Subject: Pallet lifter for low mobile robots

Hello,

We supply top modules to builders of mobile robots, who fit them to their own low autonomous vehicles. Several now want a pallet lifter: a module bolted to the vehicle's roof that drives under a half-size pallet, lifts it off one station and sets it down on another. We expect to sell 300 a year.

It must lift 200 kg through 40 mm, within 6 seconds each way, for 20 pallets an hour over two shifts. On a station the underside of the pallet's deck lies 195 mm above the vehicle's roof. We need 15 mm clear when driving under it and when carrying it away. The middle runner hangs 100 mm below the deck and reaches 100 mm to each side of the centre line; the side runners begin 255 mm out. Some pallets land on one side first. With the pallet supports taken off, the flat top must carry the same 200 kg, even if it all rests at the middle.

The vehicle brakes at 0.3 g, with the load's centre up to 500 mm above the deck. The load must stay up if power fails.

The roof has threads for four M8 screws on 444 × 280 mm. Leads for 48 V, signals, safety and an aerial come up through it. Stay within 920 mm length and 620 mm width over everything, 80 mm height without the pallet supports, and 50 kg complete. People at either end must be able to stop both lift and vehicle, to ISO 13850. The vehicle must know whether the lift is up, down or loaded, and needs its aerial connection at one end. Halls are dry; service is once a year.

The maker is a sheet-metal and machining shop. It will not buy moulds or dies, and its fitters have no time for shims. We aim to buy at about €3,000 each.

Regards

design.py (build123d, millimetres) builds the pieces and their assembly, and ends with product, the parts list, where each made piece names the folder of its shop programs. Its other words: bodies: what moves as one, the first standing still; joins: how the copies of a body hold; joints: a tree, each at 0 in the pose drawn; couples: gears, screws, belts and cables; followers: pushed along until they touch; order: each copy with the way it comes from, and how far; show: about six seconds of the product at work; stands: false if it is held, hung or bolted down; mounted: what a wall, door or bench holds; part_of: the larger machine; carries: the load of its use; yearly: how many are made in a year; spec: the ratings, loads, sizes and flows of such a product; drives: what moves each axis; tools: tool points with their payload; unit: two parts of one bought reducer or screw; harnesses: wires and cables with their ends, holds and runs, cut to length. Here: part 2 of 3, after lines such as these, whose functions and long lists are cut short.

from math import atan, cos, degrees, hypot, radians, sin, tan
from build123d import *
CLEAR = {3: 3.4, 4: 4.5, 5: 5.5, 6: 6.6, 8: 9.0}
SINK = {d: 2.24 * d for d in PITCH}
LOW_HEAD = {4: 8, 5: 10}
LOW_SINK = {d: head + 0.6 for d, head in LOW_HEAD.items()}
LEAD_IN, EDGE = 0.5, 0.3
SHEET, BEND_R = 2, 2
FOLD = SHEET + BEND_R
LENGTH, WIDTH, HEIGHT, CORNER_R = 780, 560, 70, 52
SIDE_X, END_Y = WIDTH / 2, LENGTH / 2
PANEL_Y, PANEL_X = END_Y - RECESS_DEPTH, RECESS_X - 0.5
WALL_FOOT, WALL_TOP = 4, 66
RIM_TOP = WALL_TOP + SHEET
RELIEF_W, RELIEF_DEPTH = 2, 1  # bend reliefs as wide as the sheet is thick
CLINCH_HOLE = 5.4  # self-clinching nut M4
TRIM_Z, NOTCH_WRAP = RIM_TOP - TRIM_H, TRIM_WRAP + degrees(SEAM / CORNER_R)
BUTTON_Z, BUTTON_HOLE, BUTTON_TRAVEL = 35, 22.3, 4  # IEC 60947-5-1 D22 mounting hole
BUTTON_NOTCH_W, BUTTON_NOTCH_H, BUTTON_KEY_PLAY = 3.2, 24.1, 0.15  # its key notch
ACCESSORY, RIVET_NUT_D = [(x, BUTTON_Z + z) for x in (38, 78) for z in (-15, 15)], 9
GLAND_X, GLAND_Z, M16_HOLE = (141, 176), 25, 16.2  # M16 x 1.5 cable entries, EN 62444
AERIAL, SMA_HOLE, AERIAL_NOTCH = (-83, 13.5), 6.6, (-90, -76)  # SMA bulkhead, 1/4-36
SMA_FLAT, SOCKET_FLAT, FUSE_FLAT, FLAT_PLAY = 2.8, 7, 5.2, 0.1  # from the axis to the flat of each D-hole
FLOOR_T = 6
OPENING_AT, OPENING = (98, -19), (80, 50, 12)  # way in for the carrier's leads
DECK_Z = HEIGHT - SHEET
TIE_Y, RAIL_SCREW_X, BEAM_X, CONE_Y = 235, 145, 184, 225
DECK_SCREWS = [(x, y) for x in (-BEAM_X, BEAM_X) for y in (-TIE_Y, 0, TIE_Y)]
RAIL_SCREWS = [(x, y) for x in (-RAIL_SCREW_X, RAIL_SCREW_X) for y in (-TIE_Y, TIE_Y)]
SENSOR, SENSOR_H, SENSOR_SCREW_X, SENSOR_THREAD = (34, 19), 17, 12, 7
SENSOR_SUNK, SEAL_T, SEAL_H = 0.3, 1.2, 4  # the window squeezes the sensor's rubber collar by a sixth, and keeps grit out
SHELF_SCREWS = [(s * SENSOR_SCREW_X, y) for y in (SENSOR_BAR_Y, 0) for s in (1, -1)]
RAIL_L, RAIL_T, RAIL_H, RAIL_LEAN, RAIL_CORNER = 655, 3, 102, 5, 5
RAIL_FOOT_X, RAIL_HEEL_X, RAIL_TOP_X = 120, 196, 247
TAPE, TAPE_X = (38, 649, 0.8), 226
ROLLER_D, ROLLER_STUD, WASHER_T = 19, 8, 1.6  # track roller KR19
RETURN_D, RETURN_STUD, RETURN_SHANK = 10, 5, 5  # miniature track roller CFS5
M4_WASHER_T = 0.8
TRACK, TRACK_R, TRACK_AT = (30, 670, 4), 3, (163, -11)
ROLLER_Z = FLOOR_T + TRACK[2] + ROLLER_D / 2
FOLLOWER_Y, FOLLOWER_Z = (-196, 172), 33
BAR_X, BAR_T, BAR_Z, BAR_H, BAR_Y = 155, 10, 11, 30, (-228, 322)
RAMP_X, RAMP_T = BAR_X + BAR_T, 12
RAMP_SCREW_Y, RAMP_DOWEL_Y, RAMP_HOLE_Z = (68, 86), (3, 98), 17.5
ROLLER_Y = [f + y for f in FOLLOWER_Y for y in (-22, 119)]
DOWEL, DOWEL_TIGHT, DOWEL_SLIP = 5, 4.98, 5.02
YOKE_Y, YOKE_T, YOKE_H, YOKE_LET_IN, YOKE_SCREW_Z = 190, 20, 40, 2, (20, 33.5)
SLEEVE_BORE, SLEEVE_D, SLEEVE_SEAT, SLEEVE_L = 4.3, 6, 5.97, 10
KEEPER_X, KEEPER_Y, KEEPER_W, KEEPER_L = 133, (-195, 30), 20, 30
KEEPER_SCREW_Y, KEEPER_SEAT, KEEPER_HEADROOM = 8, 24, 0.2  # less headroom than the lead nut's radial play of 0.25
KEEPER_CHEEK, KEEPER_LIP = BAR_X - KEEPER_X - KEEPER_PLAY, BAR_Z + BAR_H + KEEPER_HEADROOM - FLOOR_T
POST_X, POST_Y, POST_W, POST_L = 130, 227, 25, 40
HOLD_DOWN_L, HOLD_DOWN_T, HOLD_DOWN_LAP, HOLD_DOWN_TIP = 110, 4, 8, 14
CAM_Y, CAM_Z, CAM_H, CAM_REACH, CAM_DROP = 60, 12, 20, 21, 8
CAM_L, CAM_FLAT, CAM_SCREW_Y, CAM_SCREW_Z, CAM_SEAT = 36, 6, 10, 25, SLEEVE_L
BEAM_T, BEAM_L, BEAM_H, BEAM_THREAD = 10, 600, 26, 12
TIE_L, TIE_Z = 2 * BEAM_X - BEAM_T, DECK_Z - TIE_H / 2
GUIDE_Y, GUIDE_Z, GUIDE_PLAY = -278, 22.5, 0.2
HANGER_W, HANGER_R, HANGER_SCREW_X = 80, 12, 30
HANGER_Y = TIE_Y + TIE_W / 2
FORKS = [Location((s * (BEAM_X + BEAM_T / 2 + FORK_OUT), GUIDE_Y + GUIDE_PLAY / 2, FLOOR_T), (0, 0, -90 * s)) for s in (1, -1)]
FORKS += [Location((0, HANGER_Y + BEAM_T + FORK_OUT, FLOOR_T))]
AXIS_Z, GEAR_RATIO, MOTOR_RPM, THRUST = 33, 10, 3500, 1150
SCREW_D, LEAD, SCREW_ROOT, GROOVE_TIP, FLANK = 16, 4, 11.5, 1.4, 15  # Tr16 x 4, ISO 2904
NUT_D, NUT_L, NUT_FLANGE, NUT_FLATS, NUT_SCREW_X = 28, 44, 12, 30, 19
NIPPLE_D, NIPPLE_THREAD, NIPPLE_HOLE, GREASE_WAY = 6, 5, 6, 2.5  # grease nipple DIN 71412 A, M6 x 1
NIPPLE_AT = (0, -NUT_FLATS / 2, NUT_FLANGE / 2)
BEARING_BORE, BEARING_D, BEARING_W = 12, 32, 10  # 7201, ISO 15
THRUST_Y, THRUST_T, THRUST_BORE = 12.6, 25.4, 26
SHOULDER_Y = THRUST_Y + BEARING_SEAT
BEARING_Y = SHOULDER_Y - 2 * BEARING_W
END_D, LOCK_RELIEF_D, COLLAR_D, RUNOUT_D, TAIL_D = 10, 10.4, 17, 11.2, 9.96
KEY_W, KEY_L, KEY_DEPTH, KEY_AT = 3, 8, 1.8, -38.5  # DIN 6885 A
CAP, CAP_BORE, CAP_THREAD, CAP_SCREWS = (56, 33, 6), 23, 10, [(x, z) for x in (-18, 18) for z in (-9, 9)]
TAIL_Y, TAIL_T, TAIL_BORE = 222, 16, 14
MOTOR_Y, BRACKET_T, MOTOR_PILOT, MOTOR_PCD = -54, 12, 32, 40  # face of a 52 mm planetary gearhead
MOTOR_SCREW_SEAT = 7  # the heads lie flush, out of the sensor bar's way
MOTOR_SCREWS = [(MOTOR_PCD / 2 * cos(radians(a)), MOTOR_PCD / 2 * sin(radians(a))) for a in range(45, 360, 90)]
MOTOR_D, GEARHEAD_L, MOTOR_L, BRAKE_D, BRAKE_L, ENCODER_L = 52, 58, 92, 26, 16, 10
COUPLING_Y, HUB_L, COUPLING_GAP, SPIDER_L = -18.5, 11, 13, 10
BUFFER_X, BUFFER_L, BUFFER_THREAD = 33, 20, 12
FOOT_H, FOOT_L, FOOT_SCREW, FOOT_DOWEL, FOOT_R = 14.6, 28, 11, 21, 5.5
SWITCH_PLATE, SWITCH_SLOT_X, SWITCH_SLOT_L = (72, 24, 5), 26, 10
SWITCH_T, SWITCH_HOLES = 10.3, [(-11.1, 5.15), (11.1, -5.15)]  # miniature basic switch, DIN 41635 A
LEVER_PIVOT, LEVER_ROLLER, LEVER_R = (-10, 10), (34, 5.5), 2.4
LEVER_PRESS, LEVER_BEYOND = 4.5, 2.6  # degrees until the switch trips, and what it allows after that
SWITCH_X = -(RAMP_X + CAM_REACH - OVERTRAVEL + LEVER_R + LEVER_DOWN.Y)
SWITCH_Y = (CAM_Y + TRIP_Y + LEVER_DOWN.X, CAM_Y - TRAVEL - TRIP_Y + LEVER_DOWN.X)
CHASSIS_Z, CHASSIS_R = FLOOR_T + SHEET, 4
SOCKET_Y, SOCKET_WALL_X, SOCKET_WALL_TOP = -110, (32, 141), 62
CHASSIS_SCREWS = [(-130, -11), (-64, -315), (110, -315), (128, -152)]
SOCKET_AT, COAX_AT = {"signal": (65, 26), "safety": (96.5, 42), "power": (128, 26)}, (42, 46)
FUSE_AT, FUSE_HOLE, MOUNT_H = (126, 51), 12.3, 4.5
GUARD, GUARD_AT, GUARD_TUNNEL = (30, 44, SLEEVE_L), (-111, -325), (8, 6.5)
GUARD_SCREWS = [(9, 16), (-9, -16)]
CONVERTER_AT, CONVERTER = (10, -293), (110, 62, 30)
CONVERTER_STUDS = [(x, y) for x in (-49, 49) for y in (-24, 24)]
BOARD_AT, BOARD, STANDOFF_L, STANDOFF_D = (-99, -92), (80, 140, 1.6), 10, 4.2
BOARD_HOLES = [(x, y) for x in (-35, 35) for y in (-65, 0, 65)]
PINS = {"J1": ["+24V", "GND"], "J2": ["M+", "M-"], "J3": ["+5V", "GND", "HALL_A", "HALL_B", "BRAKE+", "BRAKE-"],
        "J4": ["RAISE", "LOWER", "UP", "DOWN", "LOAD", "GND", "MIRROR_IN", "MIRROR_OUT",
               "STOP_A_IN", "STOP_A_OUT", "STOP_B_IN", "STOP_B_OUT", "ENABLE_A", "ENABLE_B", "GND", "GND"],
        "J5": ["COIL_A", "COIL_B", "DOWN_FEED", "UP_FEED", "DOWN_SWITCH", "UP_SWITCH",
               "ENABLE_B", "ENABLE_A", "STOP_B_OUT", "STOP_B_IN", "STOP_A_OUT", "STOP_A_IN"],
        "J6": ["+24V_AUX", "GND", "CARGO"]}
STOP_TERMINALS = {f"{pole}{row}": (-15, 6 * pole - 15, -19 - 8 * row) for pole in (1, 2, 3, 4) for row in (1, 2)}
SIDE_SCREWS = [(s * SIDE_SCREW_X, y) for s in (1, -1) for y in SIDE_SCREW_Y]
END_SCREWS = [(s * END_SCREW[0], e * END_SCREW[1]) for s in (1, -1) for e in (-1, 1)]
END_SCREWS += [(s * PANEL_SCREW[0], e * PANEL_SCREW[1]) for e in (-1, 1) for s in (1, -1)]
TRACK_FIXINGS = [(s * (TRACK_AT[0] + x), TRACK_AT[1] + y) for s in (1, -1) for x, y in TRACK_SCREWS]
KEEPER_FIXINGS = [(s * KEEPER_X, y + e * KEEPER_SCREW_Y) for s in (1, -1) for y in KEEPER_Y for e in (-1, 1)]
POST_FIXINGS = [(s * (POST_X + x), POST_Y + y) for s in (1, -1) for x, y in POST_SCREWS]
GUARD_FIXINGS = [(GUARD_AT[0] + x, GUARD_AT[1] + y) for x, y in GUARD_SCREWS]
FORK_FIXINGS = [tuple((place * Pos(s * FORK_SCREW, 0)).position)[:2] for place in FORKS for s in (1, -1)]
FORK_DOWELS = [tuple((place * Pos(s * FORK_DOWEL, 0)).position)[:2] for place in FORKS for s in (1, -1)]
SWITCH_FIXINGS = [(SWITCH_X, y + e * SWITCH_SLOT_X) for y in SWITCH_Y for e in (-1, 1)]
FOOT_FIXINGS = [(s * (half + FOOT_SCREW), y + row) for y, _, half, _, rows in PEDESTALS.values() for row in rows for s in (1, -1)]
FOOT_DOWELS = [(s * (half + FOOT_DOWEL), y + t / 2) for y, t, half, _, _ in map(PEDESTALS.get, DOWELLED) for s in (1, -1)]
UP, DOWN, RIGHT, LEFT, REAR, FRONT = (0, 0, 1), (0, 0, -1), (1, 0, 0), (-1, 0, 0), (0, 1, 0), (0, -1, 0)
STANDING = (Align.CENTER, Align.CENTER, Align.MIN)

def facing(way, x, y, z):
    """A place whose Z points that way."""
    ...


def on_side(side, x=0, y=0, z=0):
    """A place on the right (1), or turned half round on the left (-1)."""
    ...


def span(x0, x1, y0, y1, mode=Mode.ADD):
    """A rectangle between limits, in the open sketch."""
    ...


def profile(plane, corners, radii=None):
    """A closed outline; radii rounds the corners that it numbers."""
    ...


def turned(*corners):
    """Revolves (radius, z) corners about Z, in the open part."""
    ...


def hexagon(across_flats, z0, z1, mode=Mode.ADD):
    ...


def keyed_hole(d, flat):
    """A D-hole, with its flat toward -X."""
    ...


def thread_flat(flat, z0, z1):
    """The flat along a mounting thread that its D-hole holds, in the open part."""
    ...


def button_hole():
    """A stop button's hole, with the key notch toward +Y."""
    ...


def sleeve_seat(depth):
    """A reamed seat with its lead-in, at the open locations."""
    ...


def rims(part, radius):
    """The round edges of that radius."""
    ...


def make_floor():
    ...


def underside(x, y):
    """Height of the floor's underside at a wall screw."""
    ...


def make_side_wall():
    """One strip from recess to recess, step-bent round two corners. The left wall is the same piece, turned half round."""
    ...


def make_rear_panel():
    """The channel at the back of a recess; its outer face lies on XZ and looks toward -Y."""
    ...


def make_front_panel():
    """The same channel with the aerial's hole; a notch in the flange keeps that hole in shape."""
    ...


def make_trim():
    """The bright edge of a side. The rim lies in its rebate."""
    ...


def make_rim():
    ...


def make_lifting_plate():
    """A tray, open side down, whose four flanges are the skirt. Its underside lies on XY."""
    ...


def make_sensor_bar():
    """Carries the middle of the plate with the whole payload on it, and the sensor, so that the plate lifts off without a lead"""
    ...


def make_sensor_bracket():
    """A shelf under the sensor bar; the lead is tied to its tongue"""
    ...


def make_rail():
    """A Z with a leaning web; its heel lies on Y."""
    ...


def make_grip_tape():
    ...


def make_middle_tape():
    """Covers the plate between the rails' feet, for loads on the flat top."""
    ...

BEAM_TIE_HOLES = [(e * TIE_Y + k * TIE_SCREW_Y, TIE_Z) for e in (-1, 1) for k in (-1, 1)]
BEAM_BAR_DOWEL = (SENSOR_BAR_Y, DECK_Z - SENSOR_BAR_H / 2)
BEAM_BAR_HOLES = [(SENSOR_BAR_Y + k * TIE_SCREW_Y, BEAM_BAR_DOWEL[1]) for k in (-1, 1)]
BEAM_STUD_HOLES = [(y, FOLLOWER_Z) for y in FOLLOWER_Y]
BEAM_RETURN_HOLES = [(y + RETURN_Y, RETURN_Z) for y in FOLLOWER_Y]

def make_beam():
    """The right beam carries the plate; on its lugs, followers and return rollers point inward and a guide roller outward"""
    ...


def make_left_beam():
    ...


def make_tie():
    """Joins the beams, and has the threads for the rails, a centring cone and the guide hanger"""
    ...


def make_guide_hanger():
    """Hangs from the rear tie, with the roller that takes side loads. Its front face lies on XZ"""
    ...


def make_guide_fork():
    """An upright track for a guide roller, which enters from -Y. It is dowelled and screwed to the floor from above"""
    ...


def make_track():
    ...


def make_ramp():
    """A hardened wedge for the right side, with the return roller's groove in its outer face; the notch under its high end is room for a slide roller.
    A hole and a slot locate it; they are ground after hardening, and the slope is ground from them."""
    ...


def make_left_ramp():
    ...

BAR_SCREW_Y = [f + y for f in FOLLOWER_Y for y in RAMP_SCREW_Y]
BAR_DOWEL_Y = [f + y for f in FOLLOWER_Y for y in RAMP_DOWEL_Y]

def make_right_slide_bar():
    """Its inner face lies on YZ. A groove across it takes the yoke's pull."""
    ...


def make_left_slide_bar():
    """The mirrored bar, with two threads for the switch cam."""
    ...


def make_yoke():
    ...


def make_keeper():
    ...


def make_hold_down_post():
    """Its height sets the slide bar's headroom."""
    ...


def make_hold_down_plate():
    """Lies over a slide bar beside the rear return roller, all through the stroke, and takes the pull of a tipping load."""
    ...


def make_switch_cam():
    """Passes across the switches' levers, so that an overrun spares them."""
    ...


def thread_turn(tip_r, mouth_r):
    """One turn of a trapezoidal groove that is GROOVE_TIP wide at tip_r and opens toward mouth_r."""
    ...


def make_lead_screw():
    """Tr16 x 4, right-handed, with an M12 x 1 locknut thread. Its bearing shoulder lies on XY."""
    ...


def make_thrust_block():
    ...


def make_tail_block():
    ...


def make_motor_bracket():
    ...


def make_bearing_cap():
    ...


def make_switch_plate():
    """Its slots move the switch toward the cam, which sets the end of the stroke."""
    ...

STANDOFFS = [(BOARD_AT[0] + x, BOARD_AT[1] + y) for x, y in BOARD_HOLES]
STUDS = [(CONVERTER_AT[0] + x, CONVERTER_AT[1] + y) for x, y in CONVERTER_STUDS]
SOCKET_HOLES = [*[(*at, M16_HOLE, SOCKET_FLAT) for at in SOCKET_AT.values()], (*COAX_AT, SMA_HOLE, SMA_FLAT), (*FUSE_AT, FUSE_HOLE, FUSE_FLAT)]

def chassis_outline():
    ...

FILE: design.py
def make_electrical_plate():
    """A U round the motor for the board and the converter; one arm turns up for the carrier's sockets."""
    top, root = SOCKET_WALL_TOP - FLOOR_T, SOCKET_Y - FOLD - RELIEF_DEPTH
    wall = [(root, 0), (SOCKET_Y, 0), (SOCKET_Y, top), (SOCKET_Y - SHEET, top), (SOCKET_Y - SHEET, SHEET), (root, SHEET)]
    with BuildPart() as part:
        extrude(chassis_outline(), SHEET, dir=UP)
        extrude(profile(Plane.YZ.offset(SOCKET_WALL_X[0]), wall, {1: FOLD, 4: BEND_R}), SOCKET_WALL_X[1] - SOCKET_WALL_X[0], dir=RIGHT)
        fillet(part.edges().filter_by(Axis.Y).group_by(Axis.Z)[-1], CHASSIS_R)
        for x, z, d, flat in SOCKET_HOLES:
            extrude(facing(REAR, x, SOCKET_Y, z - FLOOR_T) * keyed_hole(d, flat), SHEET, dir=FRONT, mode=Mode.SUBTRACT)
    return part.part


def make_cable_guard():
    """A tunnel that clamps the stop buttons' harness to the floor where it passes under the skirt."""
    with BuildPart() as part:
        with BuildSketch(Plane.XZ):
            span(-GUARD[0] / 2, GUARD[0] / 2, 0, GUARD[2])
            span(-GUARD_TUNNEL[0] / 2, GUARD_TUNNEL[0] / 2, 0, GUARD_TUNNEL[1], Mode.SUBTRACT)
        extrude(amount=GUARD[1] / 2, both=True)
        with Locations(*[facing(DOWN, x, y, 0) for x, y in GUARD_SCREWS]):
            sleeve_seat(SLEEVE_L)
    return part.part


def make_control_board():
    with BuildPart() as part:
        with BuildSketch():
            Rectangle(*BOARD[:2])
            with Locations(*BOARD_HOLES):
                Circle(1.6, mode=Mode.SUBTRACT)
        extrude(amount=BOARD[2])
    return part.part


# ---------------------------------------------------------------- standard parts
# Self-clinching parts are drawn without their knurls and flush heads

def make_cap_screw(d, length):
    """ISO 4762"""
    head, key = {3: (5.5, 2.5), 4: (7, 3), 5: (8.5, 4), 6: (10, 5)}[d]
    with BuildPart() as part:
        turned((0, -length), (0.4 * d, -length), (d / 2, 0.1 * d - length), (d / 2, 0), (head / 2, 0), (head / 2, 0.9 * d), (head / 2 - 0.1 * d, d), (0, d))
        hexagon(key, 0.45 * d, d, Mode.SUBTRACT)
    return part.part


def make_hexagon_screw(d, length, across_flats, height):
    """ISO 4017"""
    flat, corner = across_flats / 2 - 0.05, across_flats / 2 / cos(radians(30)) + 0.05
    with BuildPart() as part:
        turned((0, -length), (0.4 * d, -length), (d / 2, 0.1 * d - length), (d / 2, 0), (corner, 0), (corner, height - LEAD_IN), (flat, height), (0, height))
        hexagon(across_flats, -length, height, Mode.INTERSECT)
    return part.part


def make_countersunk_screw(d, length, low=False):
    """ISO 10642, or DIN 7991 with its lower head"""
    sink = (LOW_SINK if low else SINK)[d]
    rim = [(LOW_HEAD[d] / 2, (LOW_HEAD[d] - sink) / 2), (LOW_HEAD[d] / 2, 0)] if low else [(sink / 2, 0)]
    with BuildPart() as part:
        turned((0, -length), (0.4 * d, -length), (d / 2, 0.1 * d - length), (d / 2, (d - sink) / 2), *rim, (0, 0))
        hexagon({4: 2.5, 5: 3, 6: 4}[d], -0.44 * d, 0, Mode.SUBTRACT)
    return part.part


def make_nut(d, across_flats, height):
    flat, corner, edge = across_flats / 2, across_flats / 2 / cos(radians(30)) + 0.05, 0.06 * across_flats
    with BuildPart() as part:
        turned((d / 2, 0), (flat - 0.05, 0), (corner, edge), (corner, height - edge), (flat - 0.05, height), (d / 2, height))
        hexagon(across_flats, 0, height, Mode.INTERSECT)
    return part.part


def make_ring(bore, outside, height):
    """A washer, sleeve, bush, standoff or bearing ring."""
    with BuildPart() as part:
        Cylinder(outside / 2, height, align=STANDING)
        Hole(bore / 2)
    return part.part


def make_pin(d, length):
    """A dowel or a self-clinching stud."""
    with BuildPart() as part:
        Cylinder(d / 2, length, align=STANDING)
        chamfer(rims(part, d / 2), 0.1 * d)
    return part.part


def make_clinch_nut():
    with BuildPart() as part:
        turned((2, -0.9), (CLINCH_HOLE / 2, -0.9), (CLINCH_HOLE / 2, 0), (3.95, 0), (3.95, 2), (2, 2))
    return part.part


def make_rivet_nut():
    with BuildPart() as part:
        turned((3, -13), (RIVET_NUT_D / 2, -13), (RIVET_NUT_D / 2, 0), (6.5, 0), (6.5, 1), (6, 1.5), (4.1, 1.5), (3.5, 0.9), (3.5, -5), (3, -5))
    return part.part


def make_key():
    with BuildPart() as part:
        with BuildSketch():
            SlotOverall(KEY_L, KEY_W, rotation=90)
        extrude(amount=KEY_W)
    return part.part


# ---------------------------------------------------------------- bought units
# Their gears, balls, needles, springs and contacts are not drawn, and the coupling's jaws are round

def make_roller_stud():
    """KR19: the stud points to -Z from the face that bears on the work."""
    r = ROLLER_STUD / 2
    with BuildPart() as part:
        turned((0, -20), (r - 0.8, -20), (r, -19.2), (r, 0), (7.5, 0), (7.5, 1.5), (6, 1.5), (6, 10.7), (7.5, 10.7), (7.5, 12.2), (0, 12.2))
        hexagon(4, 8.2, 12.2, Mode.SUBTRACT)
    return part.part


def make_roller():
    r = ROLLER_D / 2
    with BuildPart() as part:
        turned((6.02, 1.55), (7.6, 1.55), (7.6, 0.6), (r - 0.3, 0.6), (r, 0.9), (r, 11.3), (r - 0.3, 11.6), (7.6, 11.6), (7.6, 10.65), (6.02, 10.65))
    return part.part


def make_return_stud():
    """CFS5: a plain shank, then M5; it is driven by the socket in its head."""
    r = RETURN_STUD / 2
    with BuildPart() as part:
        turned((0, -10), (r - 0.5, -10), (r, -9.5), (r, 0), (3.9, 0), (3.9, 0.95), (3, 0.95), (3, 7.05), (3.9, 7.05), (3.9, 8), (0, 8))
        hexagon(3, 5, 8, Mode.SUBTRACT)
    return part.part


def make_return_roller():
    r = RETURN_D / 2
    with BuildPart() as part:
        turned((3.02, 1), (r - 0.2, 1), (r, 1.2), (r, 6.8), (r - 0.2, 7), (3.02, 7))
    return part.part


def make_lead_nut():
    """Its flange stands on XY; a passage leads from the nipple's hole into the thread. The graphite plugs are not drawn"""
    groove = thread_turn(SCREW_D / 2 + 0.25, (SCREW_D - LEAD) / 2 - 0.3)
    with BuildPart() as part:
        with BuildSketch():
            Circle(24)
            Rectangle(48, NUT_FLATS, mode=Mode.INTERSECT)
            with GridLocations(2 * NUT_SCREW_X, 0, 2, 1):
                Circle(3, mode=Mode.SUBTRACT)
        extrude(amount=NUT_FLANGE)
        with BuildSketch():
            Circle(NUT_D / 2)
        extrude(amount=NUT_FLANGE - NUT_L)
        Hole((SCREW_D - LEAD) / 2)
        with Locations(facing(FRONT, *NIPPLE_AT)):
            Hole(NIPPLE_D / 2, NIPPLE_HOLE)
            Hole(GREASE_WAY / 2, NUT_FLATS / 2)
        with Locations(*[(0, 0, z - LEAD / 2) for z in range(NUT_FLANGE - NUT_L, NUT_FLANGE + LEAD, LEAD)]):
            add(groove, clean=False, mode=Mode.SUBTRACT)
    return part.part


def make_grease_nipple():
    """Its thread points to -Z; the ball shuts its tip."""
    r, way = NIPPLE_D / 2, GREASE_WAY / 2
    with BuildPart() as part:
        hexagon(7, 0, 3)
        turned((0, -NIPPLE_THREAD), (r - LEAD_IN, -NIPPLE_THREAD), (r, LEAD_IN - NIPPLE_THREAD), (r, 3), (2.3, 4), (2.3, 5.5),
               (3.25, 7), (3.25, 8), (2, 10), (0, 10))
        Hole(way, 8)
    return part.part


def make_locknut():
    with BuildPart() as part:
        turned((6, 0), (9, 0), (10.5, 1), (10.5, 5), (9, 5.5), (8.5, 7.6), (6, 7.6))
        with PolarLocations(10.5, 4):
            Box(3, 3, 8, align=STANDING, mode=Mode.SUBTRACT)
    return part.part


def make_coupling_hub(bore, key):
    """A keyed clamp hub with two jaws, which point to -Z."""
    with BuildPart() as part:
        with BuildSketch():
            Circle(15)
            Circle(bore / 2, mode=Mode.SUBTRACT)
            span(-key / 2, key / 2, 0, bore / 2 + 0.45 * key, Mode.SUBTRACT)
            span(-0.5, 0.5, 0, -15, Mode.SUBTRACT)
        extrude(amount=HUB_L)
        with BuildSketch():
            with PolarLocations(10.5, 2, 45):
                Circle(4)
        extrude(amount=-(COUPLING_GAP + SPIDER_L) / 2)
        with Locations(facing(RIGHT, 5, -10, HUB_L / 2)):  # clamp screw
            Cylinder(3.2, 10, align=STANDING, mode=Mode.SUBTRACT)
            Cylinder(2.75, 3, align=STANDING)
        with Locations(facing(RIGHT, 0, -10, HUB_L / 2)):
            Cylinder(1.5, 4)
    return part.part


def make_coupling_spider():
    with BuildPart() as part:
        with BuildSketch():
            Circle(14)
            Circle(4, mode=Mode.SUBTRACT)
            with PolarLocations(10.5, 4, 45):
                Circle(4, mode=Mode.SUBTRACT)
        extrude(amount=SPIDER_L / 2, both=True)
    return part.part


def make_gearhead_case():
    """The gearmotor's six parts share one origin: the mounting face, with the shaft along Z."""
    r = MOTOR_D / 2
    with BuildPart() as part:
        turned((6.03, 3), (MOTOR_PILOT / 2 - 0.5, 3), (MOTOR_PILOT / 2 - 0.02, 2.5), (MOTOR_PILOT / 2 - 0.02, 0), (r, 0), (r, -GEARHEAD_L),
               (22, -GEARHEAD_L), (22, -20), (6.03, -20))
        with Locations(*MOTOR_SCREWS):
            Hole(2.5, 10)
    return part.part


def make_gearhead_output():
    end = COUPLING_Y - COUPLING_GAP / 2 - MOTOR_Y
    with BuildPart() as part:
        turned((0, end), (5.5, end), (6, end - 0.5), (6, -20.05), (21, -20.05), (21, 0.05 - GEARHEAD_L), (6.2, 0.05 - GEARHEAD_L), (6.2, -42), (0, -42))
        with BuildSketch(Plane.XZ):
            with Locations((0, end - 10)):
                SlotOverall(16, 4, rotation=90)
        extrude(amount=7.5)
    return part.part


def make_motor_stator():
    r, front, back = MOTOR_D / 2, -GEARHEAD_L, -GEARHEAD_L - MOTOR_L
    with BuildPart() as part:
        turned((3.03, front), (r - 0.5, front), (r, front - 0.5), (r, back + 1), (r - 1, back), (3.03, back), (3.03, back + 7), (23, back + 7),
               (23, back + 26), (18, back + 26), (18, front - 8), (3.03, front - 8))
    return part.part


def make_motor_rotor():
    """Sun pinion, armature, commutator and encoder magnet on one shaft."""
    front, back = -GEARHEAD_L, -GEARHEAD_L - MOTOR_L
    with BuildPart() as part:
        for r, z0, z1 in ((3, back - BRAKE_L - 6, front + 14), (6, front + 2, front + 14), (5, back + 7.05, front - 8.05), (17.5, back + 28, front - 12),
                          (10, back + 10, back + 24), (8, back - BRAKE_L - 6, back - BRAKE_L - 2)):
            with Locations((0, 0, z0)):
                Cylinder(r, z1 - z0, align=STANDING)
    return part.part


def make_motor_brake():
    r, back = BRAKE_D / 2, -GEARHEAD_L - MOTOR_L
    with BuildPart() as part:
        turned((3.1, back), (r, back), (r, back - BRAKE_L), (3.1, back - BRAKE_L))
    return part.part


def make_motor_encoder():
    r, back = BRAKE_D / 2, -GEARHEAD_L - MOTOR_L - BRAKE_L
    with BuildPart() as part:
        turned((10, back), (r, back), (r, back - ENCODER_L), (0, back - ENCODER_L), (0, back - 8), (10, back - 8))
    return part.part


def make_buffer():
    with BuildPart() as part:
        turned((0, -10), (2, -10), (2, 0), (7.5, 0), (7.5, BUFFER_L - 1.5), (6, BUFFER_L), (0, BUFFER_L))
    return part.part


def make_stop_disc():
    with BuildPart() as part:
        with BuildSketch():
            Circle(30)
            add(button_hole(), mode=Mode.SUBTRACT)
        extrude(amount=1)
    return part.part


def make_stop_body():
    """Stands on the yellow disc, with its neck through the panel; its key in the panel's notch takes the twist of the release."""
    half = BUTTON_NOTCH_W / 2 - BUTTON_KEY_PLAY
    with BuildPart() as part:
        turned((0, -20), (11, -20), (11, 1), (14, 1), (14, 2.5), (13, 3), (13, 15), (13.5, 15), (13.5, 17), (0, 17))
        with BuildSketch():
            span(-half, half, 0, BUTTON_NOTCH_H - BUTTON_HOLE / 2 - BUTTON_KEY_PLAY)
        extrude(amount=SHEET - EDGE, both=True)
    return part.part


def make_stop_head():
    with BuildPart() as part:
        turned((13.1, 3 + BUTTON_TRAVEL), (14.6, 3 + BUTTON_TRAVEL), (15.3, 22), (15.7, 22.5), (15.7, 32), (9, 32.7), (0, 32.7),
               (0, 17 + BUTTON_TRAVEL), (13.6, 17 + BUTTON_TRAVEL), (13.6, 15), (13.1, 15))
        fillet(rims(part, 15.7).sort_by(Axis.Z)[-1], 2)
        with Locations((0, 0, 25), (0, 0, 28)):  # grip rings
            Torus(15.9, 0.7, mode=Mode.SUBTRACT)
        with BuildSketch(Plane.XY.offset(32.7)):  # three raised arrows show the way to release it
            with PolarLocations(0, 3):
                SlotArc(Edge.make_circle(6.5, start_angle=-70, end_angle=0), 1.4)
                Polygon((4.5, 0), (8.5, 0), (6, 3), align=None)
        extrude(amount=0.3)
    return part.part


def make_stop_contacts():
    """Four opening contacts, latched on the button's neck; their terminals face -X."""
    with BuildPart() as part:
        with BuildSketch(Plane.XY.offset(-12)):
            RectangleRounded(30, 34, 3)
        extrude(amount=-28)
        Hole(11, 20)
        with Locations(*[facing(LEFT, *at) for at in STOP_TERMINALS.values()]):
            Hole(1.6, 2)
    return part.part


def make_blanking_plug():
    with BuildPart() as part:
        turned((0, 1.5), (7, 1.3), (11.2, 0.7), (11.5, 0), (8, 0), (8, -SHEET), (8.5, -SHEET - 0.2), (7.6, -9), (7, -9), (7, 0), (0, 0))
        with Locations((0, 0, -9)), PolarLocations(8, 6):
            Box(4, 3, 9, align=STANDING, mode=Mode.SUBTRACT)
    return part.part


def make_gland():
    """M16 with a ribbed cap nut, closed by its sealing pin."""
    with BuildPart() as part:
        turned((0, -8), (8, -8), (8, 0), (7.6, 0), (7.6, 5.5), (9.4, 5.5), (9.4, 20), (7.6, 25), (3.5, 25), (3.5, 23), (0, 23))
        hexagon(19, 0, 3.5)
        hexagon(19, 5.5, 17)
        rib = extrude(profile(Plane.XZ, [(7, 16), (9.3, 16), (9.3, 21), (8.5, 24.5), (7, 24.5)]), 0.8, both=True, mode=Mode.PRIVATE)
        with PolarLocations(0, 12):
            add(rib)
    return part.part


def make_aerial_socket():
    """An SMA feed-through, put through its panel from behind."""
    with BuildPart() as part:
        turned((0, 9), (2.3, 9), (2.3, 11), (3.175, 11), (3.175, -10), (2.3, -10), (2.3, -8), (0, -8))
        thread_flat(SMA_FLAT, -SHEET, 11)
        hexagon(8, -SHEET - 2, -SHEET)
    return part.part


def make_aerial_nut():
    with BuildPart() as part:
        Cylinder(5, 0.6, align=STANDING)
        hexagon(8, 0.6, 2.6)
        Hole(3.175)
    return part.part


def make_panel_socket():
    """M12, IEC 61076-2, with an M16 x 1.5 mounting thread."""
    with BuildPart() as part:
        turned((0, -10), (8, -10), (8, 0), (6, 0), (6, 15), (4.2, 15), (4.2, 6), (0, 6))
        thread_flat(SOCKET_FLAT, -10, 0)
        hexagon(19, 0, 4)
    return part.part


def make_fuse_holder():
    with BuildPart() as part:
        turned((0, -30), (5, -30), (5, -11), (6, -11), (6, 0), (7.5, 0), (7.5, 3), (6, 3), (6, 10), (0, 10))
        thread_flat(FUSE_FLAT, -11, 0)
        with Locations((0, 0, 10)):
            Box(12, 1.2, 3, mode=Mode.SUBTRACT)
    return part.part


def make_converter():
    """A potted brick on a cooling plate, with a two-pole terminal block at each end."""
    length, width, height = CONVERTER
    with BuildPart() as part:
        with BuildSketch():
            RectangleRounded(length, width, 3)
            with Locations(*CONVERTER_STUDS):
                Circle(CLEAR[4] / 2, mode=Mode.SUBTRACT)
        extrude(amount=3)
        with BuildSketch():
            RectangleRounded(length - 28, width, 3)
        extrude(amount=height)
        Box(length - 4, 22, 18, align=STANDING)
        with Locations(*[facing((s, 0, 0), s * (length / 2 - 2), 0, 11) for s in (1, -1)]), GridLocations(7.5, 0, 2, 1):
            Hole(2, 2)
    return part.part


def make_end_switch():
    with BuildPart() as part:
        with BuildSketch():
            RectangleRounded(27.8, 15.9, 2)
            with Locations(LEVER_PIVOT):
                Circle(2.5)
            with Locations(*SWITCH_HOLES):
                Circle(1.55, mode=Mode.SUBTRACT)
        extrude(amount=SWITCH_T)
        with Locations((*LEVER_PIVOT, SWITCH_T / 2)):
            Box(6, 5, 4.4, mode=Mode.SUBTRACT)
            Cylinder(0.7, SWITCH_T)
        with Locations((0, -10, SWITCH_T / 2)), GridLocations(10, 0, 2, 1):  # tabs 4.8 x 0.5
            Box(0.5, 8, 4.8)
    return part.part


def make_switch_lever():
    """Its pivot lies on Z."""
    x, y = LEVER_ROLLER
    with BuildPart() as part:
        with BuildSketch():
            Circle(1.6)
            Polygon((0, 0.9), (x + 1, y - 4), (x + 1, y), (x - 1, y), (x - 1, y - 3.5), (0, 1.5), align=None)
            with Locations(LEVER_ROLLER):
                Circle(LEVER_R)
            Circle(0.75, mode=Mode.SUBTRACT)
        extrude(amount=2.15, both=True)
    return part.part


def make_cargo_sensor():
    with BuildPart() as part:
        with BuildSketch():
            RectangleRounded(*SENSOR, 1.5)
        extrude(amount=SENSOR_H - SENSOR_SUNK)
        with GridLocations(2 * SENSOR_SCREW_X, 0, 2, 1):
            Hole(1.5, SENSOR_THREAD)
    return part.part


def make_sensor_seal():
    """The collar round the sensor's face, which lies on XY; its chamfer leads the plate's window over it."""
    with BuildPart() as part:
        with BuildSketch():
            RectangleRounded(SENSOR[0] + 2 * SEAL_T, SENSOR[1] + 2 * SEAL_T, SEAL_T)
            RectangleRounded(*SENSOR, 1.5, mode=Mode.SUBTRACT)
        extrude(amount=-SEAL_H)
        chamfer(part.faces().sort_by(Axis.Z)[-1].outer_wire().edges(), LEAD_IN)
    return part.part


def make_grommet():
    """Edge protection round the floor's opening."""
    w, h, r = OPENING
    with BuildPart() as part:
        with BuildSketch():
            RectangleRounded(w, h, r)
        extrude(amount=FLOOR_T)
        with BuildSketch(Plane.XY.offset(FLOOR_T)):
            RectangleRounded(w + 6, h + 6, r + 3)
        extrude(amount=1.5)
        with BuildSketch():
            RectangleRounded(w - 4, h - 4, r - 2)
        extrude(amount=2 * FLOOR_T, mode=Mode.SUBTRACT)
    return part.part


def make_tie_mount():
    """The bundle lies along X, over the bridge."""
    with BuildPart() as part:
        with BuildSketch():
            RectangleRounded(13, 13, 1.5)
        extrude(amount=1.5)
        Box(8, 5, MOUNT_H, align=STANDING)
        with Locations((0, 0, 1.5)):
            Box(4, 5, 1.7, align=STANDING, mode=Mode.SUBTRACT)
    return part.part


# ---------------------------------------------------------------- places

SIDES = (1, -1)
PANELS = [Pos(0, -PANEL_Y), on_side(-1, y=PANEL_Y)]
BUTTONS = [facing((0, e, 0), 0, e * PANEL_Y, BUTTON_Z) for e in (-1, 1)]
BUTTON_SEATS = [panel * facing(FRONT, 0, 0, BUTTON_Z) for panel in PANELS]  # key upward
AERIALS = [facing(FRONT, AERIAL[0], -PANEL_Y, AERIAL[1]), facing(REAR, COAX_AT[0], SOCKET_Y, COAX_AT[1])]
GLANDS = [facing(REAR, -x, END_Y, GLAND_Z) for x in GLAND_X]
SOCKETS = {name: facing(REAR, x, SOCKET_Y, z) for name, (x, z) in SOCKET_AT.items()}
FUSE = facing(REAR, FUSE_AT[0], SOCKET_Y, FUSE_AT[1])
BEHIND_PANEL = facing(DOWN, 0, 0, -SHEET)
# Eight rollers under the slide, four followers on the beams, three guide rollers; each right side first
ROLLERS = [facing((s, 0, 0), s * RAMP_X, y, ROLLER_Z) for s in SIDES for y in ROLLER_Y]
ROLLERS += [facing((-s, 0, 0), s * TIE_L / 2, y, z) for s in SIDES for y, z in BEAM_STUD_HOLES]
ROLLERS += [facing((s, 0, 0), s * (BEAM_X + BEAM_T / 2), GUIDE_Y, GUIDE_Z) for s in SIDES] + [facing(REAR, 0, HANGER_Y + BEAM_T, GUIDE_Z)]
RETURNS = [facing((-s, 0, 0), s * TIE_L / 2, y, z) for s in SIDES for y, z in BEAM_RETURN_HOLES]
SWITCHES = [Location((SWITCH_X, y, FLOOR_T + SWITCH_PLATE[2]), (0, 0, -90)) for y in SWITCH_Y]
LEVERS = [place * Location((*LEVER_PIVOT, SWITCH_T / 2), (0, 0, turn)) for place, turn in zip(SWITCHES, (-LEVER_PRESS, 0))]
SENSOR_Z = HEIGHT - SENSOR_H
CAM_FIXINGS = [facing(LEFT, -RAMP_X, CAM_Y + e * CAM_SCREW_Y, CAM_SCREW_Z) for e in (-1, 1)]


def on_axis(y, way=REAR):
    return facing(way, 0, y, AXIS_Z)


def on_floor(x, y, along, bundle):
    return "Floor-1", (x, y, FLOOR_T), UP, along, bundle


def on_chassis(x, y, along, bundle):
    return "Electrical plate-1", (x, y, CHASSIS_Z), UP, along, bundle


def on_left_wall(y, z, bundle):
    return "Side wall-2", (SHEET - SIDE_X, y, z), RIGHT, REAR, bundle


# Tie mounts: what each sticks to, where, which way it stands, which way the bundle runs
MOUNTS = {
    "supply": on_chassis(104, -205, FRONT, 5), "rail": on_chassis(-96, -225, REAR, 5),
    "carrier 1": on_chassis(72, -188, FRONT, 7.5), "carrier 2": on_chassis(26, -243, LEFT, 7.5), "carrier 3": on_chassis(-32, -243, LEFT, 7.5),
    "coax 1": on_chassis(46, -205, FRONT, 2.5), "coax 2": on_chassis(0, -229, LEFT, 2.5), "coax 3": on_chassis(AERIAL[0], -312, FRONT, 2.5),
    "motor tie": on_floor(-37, -135, REAR, 5), "encoder": on_floor(-51, -162, REAR, 4),
    "trunk 1": on_chassis(GUARD_AT[0], -232, FRONT, 7), "trunk 2": ("Side wall-2", (-195, SHEET - END_Y, 20), REAR, LEFT, 7),
    "trunk 3": on_left_wall(-305, 23, 7), "trunk 4": on_left_wall(-200, 20, 7), "trunk 5": on_left_wall(-90, 20, 7),
    "trunk 6": on_left_wall(35, 20, 6), "trunk 7": on_left_wall(170, 24, 6), "trunk 8": on_left_wall(295, 34, 6),
    "trunk 9": ("Side wall-2", (-200, END_Y - SHEET, 48), FRONT, RIGHT, 6), "trunk 10": on_floor(-85, 347, RIGHT, 6),
    "sensor": on_floor(-104, 14, FRONT, 3),
}

if __name__ == "__main__":
    wall, trim, rail, tape, tie = make_side_wall(), make_trim(), make_rail(), make_grip_tape(), make_tie()
    fork, track, ramp, left_ramp, keeper = make_guide_fork(), make_track(), make_ramp(), make_left_ramp(), make_keeper()
    switch_plate, switch, lever = make_switch_plate(), make_end_switch(), make_switch_lever()
    stud, roller, return_stud, return_roller = make_roller_stud(), make_roller(), make_return_stud(), make_return_roller()
    clinch, rivet_nut, buffer, mount, socket = make_clinch_nut(), make_rivet_nut(), make_buffer(), make_tie_mount(), make_panel_socket()
    stop_body, stop_head, contacts, plug, gland = make_stop_body(), make_stop_head(), make_stop_contacts(), make_blanking_plug(), make_gland()
    aerial, aerial_nut, dowel, press_stud = make_aerial_socket(), make_aerial_nut(), make_pin(DOWEL, 20), make_pin(4, 12)
    m4_nut, m8_nut, m16_nut, stop_nut = make_nut(4, 7, 3.2), make_nut(8, 13, 6.8), make_nut(16, 20, 5), make_nut(22, 26, 6)
    m4_washer, m8_washer, disc, standoff = make_ring(4.3, 9, M4_WASHER_T), make_ring(8.4, 16, WASHER_T), make_stop_disc(), make_ring(3, STANDOFF_D, STANDOFF_L)
    long_sleeve, sleeve = (make_ring(SLEEVE_BORE, SLEEVE_D, length) for length in (KEEPER_SEAT, SLEEVE_L))
    post, hold_down = make_hold_down_post(), make_hold_down_plate()
    inner_ring, outer_ring = make_ring(BEARING_BORE, 18.4, BEARING_W), make_ring(18.5, BEARING_D, BEARING_W)
    cap = {size: make_cap_screw(*size) for size in ((3, 6), (3, 8), (3, 14), (4, 8), (4, 10), (4, 14), (4, 16), (4, 20), (4, 30), (5, 14), (5, 20), (6, 20))}
    rail_screw, nut_screw = make_hexagon_screw(6, 20, 10, 4), make_hexagon_screw(5, 25, 8, 3.5)
    sunk = {size: make_countersunk_screw(*size) for size in ((4, 8), (5, 20), (6, 25))}
    low = {size: make_countersunk_screw(*size, low=True) for size in ((4, 10), (4, 20), (5, 12), (5, 45))}

    assembly = Compound(children=[
        Location() * make_floor(),  # Floor-1
        *[on_side(s) * wall for s in SIDES],  # Side wall
        PANELS[0] * make_front_panel(),  # Front panel-1
        PANELS[1] * make_rear_panel(),  # Rear panel-1
        *[on_side(s, z=TRIM_Z) * trim for s in SIDES],  # Trim
        Pos(0, 0, WALL_TOP) * make_rim(),  # Rim-1
        *[Pos(x, y, WALL_FOOT + SHEET) * clinch for x, y in SIDE_SCREWS + END_SCREWS],  # Wall nut
        *[facing(DOWN, x, y, TRIM_Z - SHEET) * clinch for x, y in SIDE_SCREWS],  # Rim nut
        *[facing(DOWN, x, y, WALL_TOP - SHEET) * clinch for x, y in END_SCREWS],  # Rim nut
        *[facing(DOWN, x, y, underside(x, y)) * low[4, 10] for x, y in SIDE_SCREWS + END_SCREWS],  # Wall screw
        *[Pos(x, y, RIM_TOP) * low[4, 20] for x, y in SIDE_SCREWS],  # Trim screw

        *[Pos(x, y, RIM_TOP) * low[4, 10] for x, y in END_SCREWS],  # Rim screw
        *[panel * facing(FRONT, x, 0, z) * rivet_nut for panel in PANELS for x, z in ACCESSORY],  # Rivet nut
        *[place * disc for place in BUTTON_SEATS],  # Stop disc
        *[place * stop_body for place in BUTTON_SEATS],  # Stop body
        *[place * stop_head for place in BUTTON_SEATS],  # Stop head
        *[place * BEHIND_PANEL * stop_nut for place in BUTTONS],  # Stop nut
        *[place * contacts for place in BUTTONS],  # Stop contacts
        *[facing(FRONT, x, -END_Y, GLAND_Z) * plug for x in GLAND_X],  # Blanking plug
        *[place * gland for place in GLANDS],  # Gland
        *[place * BEHIND_PANEL * m16_nut for place in GLANDS],  # Panel nut
        *[place * BEHIND_PANEL * m16_nut for place in SOCKETS.values()],  # Socket nut
        *[place * aerial for place in AERIALS],  # Aerial socket
        *[place * aerial_nut for place in AERIALS],  # Aerial nut
        Pos(*OPENING_AT) * make_grommet(),  # Grommet-1

        Pos(0, 0, DECK_Z) * make_lifting_plate(),  # Lifting plate-1
        Pos(0, *BEAM_BAR_DOWEL) * make_sensor_bar(),  # Sensor bar-1
        *[facing((s, 0, 0), s * (BEAM_X + BEAM_T / 2), y, z) * cap[5, 20] for s in SIDES for y, z in BEAM_BAR_HOLES],  # Sensor bar screw
        *[facing((-s, 0, 0), s * (BEAM_X + BEAM_T / 2), *BEAM_BAR_DOWEL) * dowel for s in SIDES],  # Sensor bar dowel
        Pos(0, 0, SENSOR_Z - SHEET) * make_sensor_bracket(),  # Sensor bracket-1
        Pos(0, 0, SENSOR_Z) * make_cargo_sensor(),  # Cargo sensor-1
        Pos(0, 0, HEIGHT - SENSOR_SUNK) * make_sensor_seal(),  # Sensor seal-1
        *[facing(DOWN, x, y, SENSOR_Z - SHEET) * cap[3, 8] for x, y in SHELF_SCREWS],  # Sensor screw
        *[Pos(x, y, HEIGHT) * low[5, 12] for x, y in DECK_SCREWS],  # Plate screw
        *[on_side(s, RAIL_HEEL_X, 0, HEIGHT) * rail for s in SIDES],  # Rail
        *[on_side(s, TAPE_X, 0, z) * tape for z in (HEIGHT + RAIL_H, HEIGHT) for s in SIDES],  # Grip tape
        Pos(0, 0, HEIGHT) * make_middle_tape(),  # Middle tape-1
        *[Pos(x, y, HEIGHT + RAIL_T) * rail_screw for x, y in RAIL_SCREWS],  # Rail screw
        Pos(BEAM_X, 0) * make_beam(),  # Beam-1
        Pos(-BEAM_X, 0) * make_left_beam(),  # Left beam-1
        *[on_side(e, 0, e * TIE_Y, TIE_Z) * tie for e in (-1, 1)],  # Tie
        *[facing((s, 0, 0), s * (BEAM_X + BEAM_T / 2), y, z) * sunk[6, 25] for s in SIDES for y, z in BEAM_TIE_HOLES],  # Tie screw
        Pos(0, HANGER_Y) * make_guide_hanger(),  # Guide hanger-1
        *[facing(REAR, s * HANGER_SCREW_X, HANGER_Y + BEAM_T, TIE_Z) * sunk[6, 25] for s in SIDES],  # Hanger screw
        *[place * fork for place in FORKS],  # Guide fork
        *[Pos(x, y, FLOOR_T + FOOT_H) * cap[5, 20] for x, y in FORK_FIXINGS],  # Fork screw
        *[Pos(x, y, LEAD_IN) * dowel for x, y in FORK_DOWELS],  # Fork dowel
        *[place * return_stud for place in RETURNS],  # Return stud
        *[place * return_roller for place in RETURNS],  # Return roller

        *[on_side(s, *TRACK_AT, FLOOR_T) * track for s in SIDES],  # Track
        *[Pos(x, y, FLOOR_T + TRACK[2]) * sunk[4, 8] for x, y in TRACK_FIXINGS],  # Track screw
        Pos(BAR_X, 0) * make_right_slide_bar(),  # Right slide bar-1
        Pos(-BAR_X, 0) * make_left_slide_bar(),  # Left slide bar-1
        Pos(0, YOKE_Y, AXIS_Z) * make_yoke(),  # Yoke-1
        *[facing((s, 0, 0), s * RAMP_X, YOKE_Y, z) * sunk[5, 20] for s in SIDES for z in YOKE_SCREW_Z],  # Yoke screw
        *[Pos(RAMP_X + RAMP_T / 2, y) * ramp for y in FOLLOWER_Y],  # Ramp
        *[Pos(-RAMP_X - RAMP_T / 2, y) * left_ramp for y in FOLLOWER_Y],  # Left ramp
        *[facing((s, 0, 0), s * BAR_X, y, RAMP_HOLE_Z) * dowel for s in SIDES for y in BAR_DOWEL_Y],  # Ramp dowel
        *[facing((-s, 0, 0), s * BAR_X, y, RAMP_HOLE_Z) * cap[6, 20] for s in SIDES for y in BAR_SCREW_Y],  # Ramp screw
        *[place * stud for place in ROLLERS],  # Roller stud
        *[place * roller for place in ROLLERS],  # Roller
        *[place * facing(DOWN, 0, 0, -BAR_T) * m8_washer for place in ROLLERS],  # Roller washer
        *[place * facing(DOWN, 0, 0, -BAR_T - WASHER_T) * m8_nut for place in ROLLERS],  # Roller nut
        *[on_side(s, KEEPER_X, y, FLOOR_T) * keeper for s in SIDES for y in KEEPER_Y],  # Keeper
        *[Pos(x, y, FLOOR_T) * long_sleeve for x, y in KEEPER_FIXINGS],  # Keeper sleeve
        *[Pos(x, y, FLOOR_T + KEEPER_SEAT) * m4_washer for x, y in KEEPER_FIXINGS],  # Keeper washer
        *[Pos(x, y, FLOOR_T + KEEPER_SEAT + M4_WASHER_T) * cap[4, 30] for x, y in KEEPER_FIXINGS],  # Keeper screw
        *[on_side(s, POST_X, POST_Y, FLOOR_T) * post for s in SIDES],  # Hold-down post
        *[on_side(s, POST_X, POST_Y, FLOOR_T + KEEPER_LIP) * hold_down for s in SIDES],  # Hold-down plate
        *[Pos(x, y, FLOOR_T + KEEPER_LIP + HOLD_DOWN_T + (LOW_SINK[5] - LOW_HEAD[5]) / 2) * low[5, 45] for x, y in POST_FIXINGS],  # Hold-down screw
        on_side(-1, RAMP_X, CAM_Y, CAM_Z) * make_switch_cam(),  # Switch cam-1
        *[place * sleeve for place in CAM_FIXINGS],  # Cam sleeve
        *[place * Pos(0, 0, CAM_SEAT) * m4_washer for place in CAM_FIXINGS],  # Cam washer
        *[place * Pos(0, 0, CAM_SEAT + M4_WASHER_T) * cap[4, 20] for place in CAM_FIXINGS],  # Cam screw
        on_axis(YOKE_Y + YOKE_T / 2) * make_lead_nut(),  # Lead nut-1
        on_axis(YOKE_Y + YOKE_T / 2) * facing(FRONT, *NIPPLE_AT) * make_grease_nipple(),  # Grease nipple-1
        *[facing(REAR, s * NUT_SCREW_X, YOKE_Y + YOKE_T / 2 + NUT_FLANGE, AXIS_Z) * nut_screw for s in SIDES],  # Nut screw

        on_axis(SHOULDER_Y) * make_lead_screw(),  # Lead screw-1
        Pos(0, THRUST_Y, AXIS_Z) * make_thrust_block(),  # Thrust block-1
        *[on_axis(BEARING_Y + k * BEARING_W) * inner_ring for k in (0, 1)],  # Bearing inner ring
        *[on_axis(BEARING_Y + k * BEARING_W) * outer_ring for k in (0, 1)],  # Bearing outer ring
        on_axis(BEARING_Y, FRONT) * make_locknut(),  # Locknut-1
        on_axis(BEARING_Y, FRONT) * make_bearing_cap(),  # Bearing cap-1
        *[on_axis(BEARING_Y, FRONT) * Pos(x, z, CAP[2]) * cap[4, 14] for x, z in CAP_SCREWS],  # Cap screw
        Pos(0, TAIL_Y, AXIS_Z) * make_tail_block(),  # Tail block-1
        on_axis(TAIL_Y) * make_ring(END_D + 0.02, TAIL_BORE + 0.04, TAIL_T),  # Tail bush-1
        *[facing(way, s * BUFFER_X, y, AXIS_Z) * buffer for way, y in ((REAR, THRUST_Y + THRUST_T), (FRONT, TAIL_Y)) for s in SIDES],  # Buffer
        Pos(0, SHOULDER_Y + KEY_AT, AXIS_Z + END_D / 2 - KEY_DEPTH) * make_key(),  # Key-1
        on_axis(COUPLING_Y + COUPLING_GAP / 2) * Rot(0, 0, 180) * make_coupling_hub(END_D, KEY_W),  # Screw hub-1
        on_axis(COUPLING_Y) * make_coupling_spider(),  # Coupling spider-1
        on_axis(COUPLING_Y - COUPLING_GAP / 2, FRONT) * make_coupling_hub(12, 4),  # Motor hub-1
        Pos(0, MOTOR_Y, AXIS_Z) * make_motor_bracket(),  # Motor bracket-1
        on_axis(MOTOR_Y) * make_gearhead_case(),  # Gearhead case-1
        on_axis(MOTOR_Y) * make_gearhead_output(),  # Gearhead output-1
        on_axis(MOTOR_Y) * make_motor_stator(),  # Motor stator-1
        on_axis(MOTOR_Y) * make_motor_rotor(),  # Motor rotor-1
        on_axis(MOTOR_Y) * make_motor_brake(),  # Motor brake-1
        on_axis(MOTOR_Y) * make_motor_encoder(),  # Motor encoder-1
        *[on_axis(MOTOR_Y) * Pos(x, z, MOTOR_SCREW_SEAT) * cap[5, 14] for x, z in MOTOR_SCREWS],  # Motor screw
        *[Pos(x, y, FLOOR_T + FOOT_H) * cap[5, 20] for x, y in FOOT_FIXINGS],  # Foot screw
        *[Pos(x, y, LEAD_IN) * dowel for x, y in FOOT_DOWELS],  # Foot dowel

        *[place * Pos(0, 0, -SWITCH_PLATE[2]) * switch_plate for place in SWITCHES],  # Switch plate
        *[place * switch for place in SWITCHES],  # End switch
        *[place * lever for place in LEVERS],  # Switch lever
        *[place * Pos(x, y, SWITCH_T) * cap[3, 14] for place in SWITCHES for x, y in SWITCH_HOLES],  # Switch screw
        *[Pos(x, y, FLOOR_T + SWITCH_PLATE[2]) * m4_washer for x, y in SWITCH_FIXINGS],  # Slot washer
        *[Pos(x, y, FLOOR_T + SWITCH_PLATE[2] + M4_WASHER_T) * cap[4, 10] for x, y in SWITCH_FIXINGS],  # Slot screw
        Pos(0, 0, FLOOR_T) * make_electrical_plate(),  # Electrical plate-1
        *[Pos(x, y, CHASSIS_Z) * m4_washer for x, y in CHASSIS_SCREWS],  # Chassis washer
        *[Pos(x, y, CHASSIS_Z + M4_WASHER_T) * cap[4, 8] for x, y in CHASSIS_SCREWS],  # Chassis screw
        *[Pos(x, y, FLOOR_T) * standoff for x, y in STANDOFFS],  # Standoff
        Pos(*BOARD_AT, FLOOR_T + STANDOFF_L) * make_control_board(),  # Control board-1
        *[Pos(x, y, FLOOR_T + STANDOFF_L + BOARD[2]) * cap[3, 6] for x, y in STANDOFFS],  # Board screw
        *[Pos(x, y, FLOOR_T) * press_stud for x, y in STUDS],  # Converter stud
        Pos(*CONVERTER_AT, CHASSIS_Z) * make_converter(),  # Converter-1
        *[Pos(x, y, CHASSIS_Z + 3) * m4_nut for x, y in STUDS],  # Converter nut
        SOCKETS["signal"] * socket,  # Signal socket-1
        SOCKETS["safety"] * socket,  # Safety socket-1
        SOCKETS["power"] * socket,  # Power socket-1
        FUSE * make_fuse_holder(),  # Fuse holder-1
        FUSE * BEHIND_PANEL * make_nut(12, 15, 3),  # Fuse nut-1
        Pos(*GUARD_AT, FLOOR_T) * make_cable_guard(),  # Cable guard-1
        *[Pos(x, y, FLOOR_T) * sleeve for x, y in GUARD_FIXINGS],  # Guard sleeve
        *[Pos(x, y, FLOOR_T + GUARD[2]) * m4_washer for x, y in GUARD_FIXINGS],  # Guard washer
        *[Pos(x, y, FLOOR_T + GUARD[2] + M4_WASHER_T) * cap[4, 16] for x, y in GUARD_FIXINGS],  # Guard screw
        *[Plane(at, x_dir=along, z_dir=up).location * mount for _, at, up, along, _ in MOUNTS.values()],  # Tie mount
    ])


# ---------------------------------------------------------------- product

def copies(name, last, first=1):
    return [f"{name}-{k}" for k in range(first, last + 1)]


def made(folder, material, finish, **more):
    return {"folder": folder, "material": material, "finish": finish, **more}


def bought(name, material, finish, grams, *threads, **more):
    return {"bought": name, "material": material, "finish": finish, "grams": grams, **({"threads": list(threads)} if threads else {}), **more}


def thread(male, d, pitch, z0, z1, x=0, y=0):
    return {"male": male, "d": d, "pitch": pitch, "from": [x, y, z0], "to": [x, y, z1]}


def put(names, way=UP, travel=70, **more):
    return {"put": [names] if isinstance(names, str) else names, "from": way, "travel": travel, **more}


def group(name, first, *steps):
    return {"group": name, "steps": [{"put": [first]}, *steps]}


def clinch_steps(inward, *numbers):
    return [{"put": [f"{nut}-{k}" for k in numbers], "path": [Vector(way) * 5, Vector(inward) * 200]} for nut, way in (("Wall nut", UP), ("Rim nut", DOWN))]


def panel_steps(n, out, back):
    return [*clinch_steps(back, 9 + 2 * n, 10 + 2 * n), put(copies("Rivet nut", 4 * n, 4 * n - 3), out, 20), put(f"Stop disc-{n}", out, 10),
            put([f"Stop body-{n}", f"Stop head-{n}"], out, 30), put(f"Stop nut-{n}", back, 30), put(f"Stop contacts-{n}", back, 20)]


def roller_steps(numbers, way):
    return [put([f"Roller stud-{k}", f"Roller-{k}"], way, 30) for k in numbers]


def slide_side_steps(n, bar, out, back):
    return [put(bar, out, 20), put(copies("Yoke screw", 2 * n, 2 * n - 1), out, 30), put(copies("Ramp dowel", 4 * n, 4 * n - 3), out, 20),
            put(RAMPS[2 * n - 2:2 * n], out, 20), put(copies("Ramp screw", 4 * n, 4 * n - 3), back, 30),
            *roller_steps(range(4 * n - 3, 4 * n + 1), out),
            put(copies("Roller washer", 4 * n, 4 * n - 3), back, 20), put(copies("Roller nut", 4 * n, 4 * n - 3), back, 20)]


def fitted_rollers(numbers, way, back):
    return [*roller_steps(numbers, way), *[put([f"{name}-{k}" for k in numbers], back, 20) for name in ("Roller washer", "Roller nut")]]


def beam_group(name, n, out, back):
    return group(name, BEAMS[n - 1], put(f"Sensor bar dowel-{n}", back, 20), *fitted_rollers((7 + 2 * n, 8 + 2 * n), back, out),
                 *fitted_rollers((12 + n,), out, back), *[put([f"Return stud-{k}", f"Return roller-{k}"], back, 20) for k in (2 * n - 1, 2 * n)])


def from_the_side(name, way, travel=15):
    """Lowered beside its place, then pushed home."""
    return {"put": [name], "path": [Vector(way) * travel, (0, 0, HEIGHT)]}


BLACK, STEEL, ALUMINIUM = "#0d0f13 paint", "mild steel S235", "aluminium 6061-T6"
GEARMOTOR = "DC motor 24 V 90 W 3500 rpm with thermal cut-out, planetary gearbox 10:1, spring-applied brake 0.1 Nm and Hall encoder, 52 mm"
GEARMOTOR_PARTS = ["Gearhead case-1", "Gearhead output-1", "Motor stator-1", "Motor rotor-1", "Motor brake-1", "Motor encoder-1"]
COUPLING = "jaw coupling size 14, keyed clamp hubs 10 and 12, 7.5 Nm"
TRACK_ROLLER = "needle bearing cam follower KR19-PP"
RETURN_ROLLER = "needle bearing cam follower CFS5"
BEARING = "angular contact ball bearing 7201 B 2RS, for mounting in pairs"
STOP_BUTTON = "emergency stop button 22 mm, head 30, twist release, switch with 4 NC contacts 24 V 3 A"
CARGO_SENSOR = "diffuse photoelectric sensor 24 V PNP, range 20 mm, with rubber collar for flush mounting"
END_SWITCH = "roller lever microswitch, spring return, gold contacts for signal currents, 30 V 0.1 A"
FLANGE_OWNERS = ["Side wall-1"] * 3 + ["Side wall-2"] * 3 + ["Side wall-1"] * 2 + ["Side wall-2"] * 2 + ["Front panel-1"] * 2 + ["Rear panel-1"] * 2
BARS, BEAMS = ["Right slide bar-1", "Left slide bar-1"], ["Beam-1", "Left beam-1"]
RAMPS = copies("Ramp", 2) + copies("Left ramp", 2)


def mounts_facing(way):
    return [f"Tie mount-{k}" for k, (_, _, up, _, _) in enumerate(MOUNTS.values(), 1) if up == way]


def ties(*names):
    return {name: {"tie": f"Tie mount-{k}", "at": Vector(at) + Vector(up) * (MOUNT_H + bundle / 2 + 0.2), "along": along}
            for k, (name, (_, at, up, along, bundle)) in enumerate(MOUNTS.items(), 1) if name.split()[0] in names}


def end(on, by, at, out, **more):
    return {"on": on, "by": by, "at": at, "out": out, **more}


def on_board(ref):
    return {"board": "Control board-1", "ref": ref}


def behind_socket(name, shift=0):
    x, z = SOCKET_AT[name]
    return end(f"{name.capitalize()} socket-1", "solder", (x + shift, SOCKET_Y - 10, z), FRONT, row=RIGHT, pitch=1.6)


def on_button(k):
    pins = {name: (BUTTONS[k - 1] * Pos(at)).position for name, at in STOP_TERMINALS.items()}
    return end(f"Stop contacts-{k}", "ferrule", (pins["11"] + pins["42"]) / 2, LEFT, row=UP, pins=pins)


def on_converter(side):
    return end("Converter-1", "ferrule", (CONVERTER_AT[0] + side * (CONVERTER[0] / 2 - 2), CONVERTER_AT[1], CHASSIS_Z + 11), (side, 0, 0), row=REAR, pitch=7.5)


def wires(ref, size, amps, *targets):
    """One wire from each pin of a board socket; a target is "end.pin colour"."""
    return [[net, f"board.{pin}", target.split()[0], f"{size} {target.split()[1]}", amps] for pin, (net, target) in enumerate(zip(PINS[ref], targets), 1)]


# Supply rails
#   48 V, 2.7 A, 3.9 A at the current limit: carrier > power socket > fuse T 6.3 A > converter ("Fuse lead", "Supply")
#   24 V, 12.5 A: converter > J1 ("24 V rail"); motor branch by F1 T 6.3 A and relays K1, K2; auxiliary branch by F2 1 A.
#     The converter limits at 13 A or more, over twice F1's rating, so a short opens F1.
#   5 V, 0.03 A: U1 on the board, for the controller and the encoder
# Loads and inputs
#   Motor, 4.7 A, with a thermal cut-out: two half bridges, which comparator U8 limits to 7 A > J2 ("Motor")
#   Brake, 0.2 A: auxiliary 24 V > contacts of its own in K1 and K2 > F3 0.5 A > J3 > Q11 ("Encoder and brake")
#   Hall encoder: J3 > controller ("Encoder and brake")
#   Raise, lower, up, down, load: signal socket > J4 ("Carrier")
#   The carrier's stop loops A and B, potential-free: safety socket > J4 > J5 > contacts 1 and 2 of both buttons, and back
#   The carrier's safety outputs A and B, 24 V 15 mA: safety socket > J4 > J5 > contacts 3 and 4 of both buttons > coils of K1 and K2
#     ("Carrier", "Stops and switches"). They come back only on the carrier's reset, which runs through the relays' mirror contacts.
#   End switches, opening: J5 > gates U6, U7, which block the way toward that end, and the controller ("Stops and switches")
#   Cargo sensor: J6 > controller ("Cargo sensor")
# The M12 sockets' pins stand in a row, and the power socket's pins 1 and 3 are pin 1 of two ends
HARNESSES = [
    {"name": "Fuse lead", "after": "Tie mount-1",
     "ends": {"inlet": behind_socket("power", -3), "fuse": end("Fuse holder-1", "solder", (FUSE_AT[0] - 5, SOCKET_Y - 25, FUSE_AT[1]), LEFT)},
     "runs": [["inlet", 60, [116, -142, 30], [108, -138, 44], "fuse"]], "wires": [["+48V", "inlet.1", "fuse.1", "1 mm2 brown", 3.9]]},
    {"name": "Supply", "after": "Tie mount-1", "holds": ties("supply"),
     "ends": {"inlet": behind_socket("power", 3), "fuse": end("Fuse holder-1", "solder", (FUSE_AT[0], SOCKET_Y - 30, FUSE_AT[1]), FRONT), "converter": on_converter(1)},
     "runs": [["inlet", 95, [120, -155, 22], "supply"], ["fuse", 85, "supply"], ["supply", 115, [96, -280, 19], "converter"]],
     "wires": [["+48V_FUSED", "fuse.1", "converter.1", "1 mm2 brown", 3.9], ["0V_48", "inlet.1", "converter.2", "1 mm2 blue", 3.9]]},
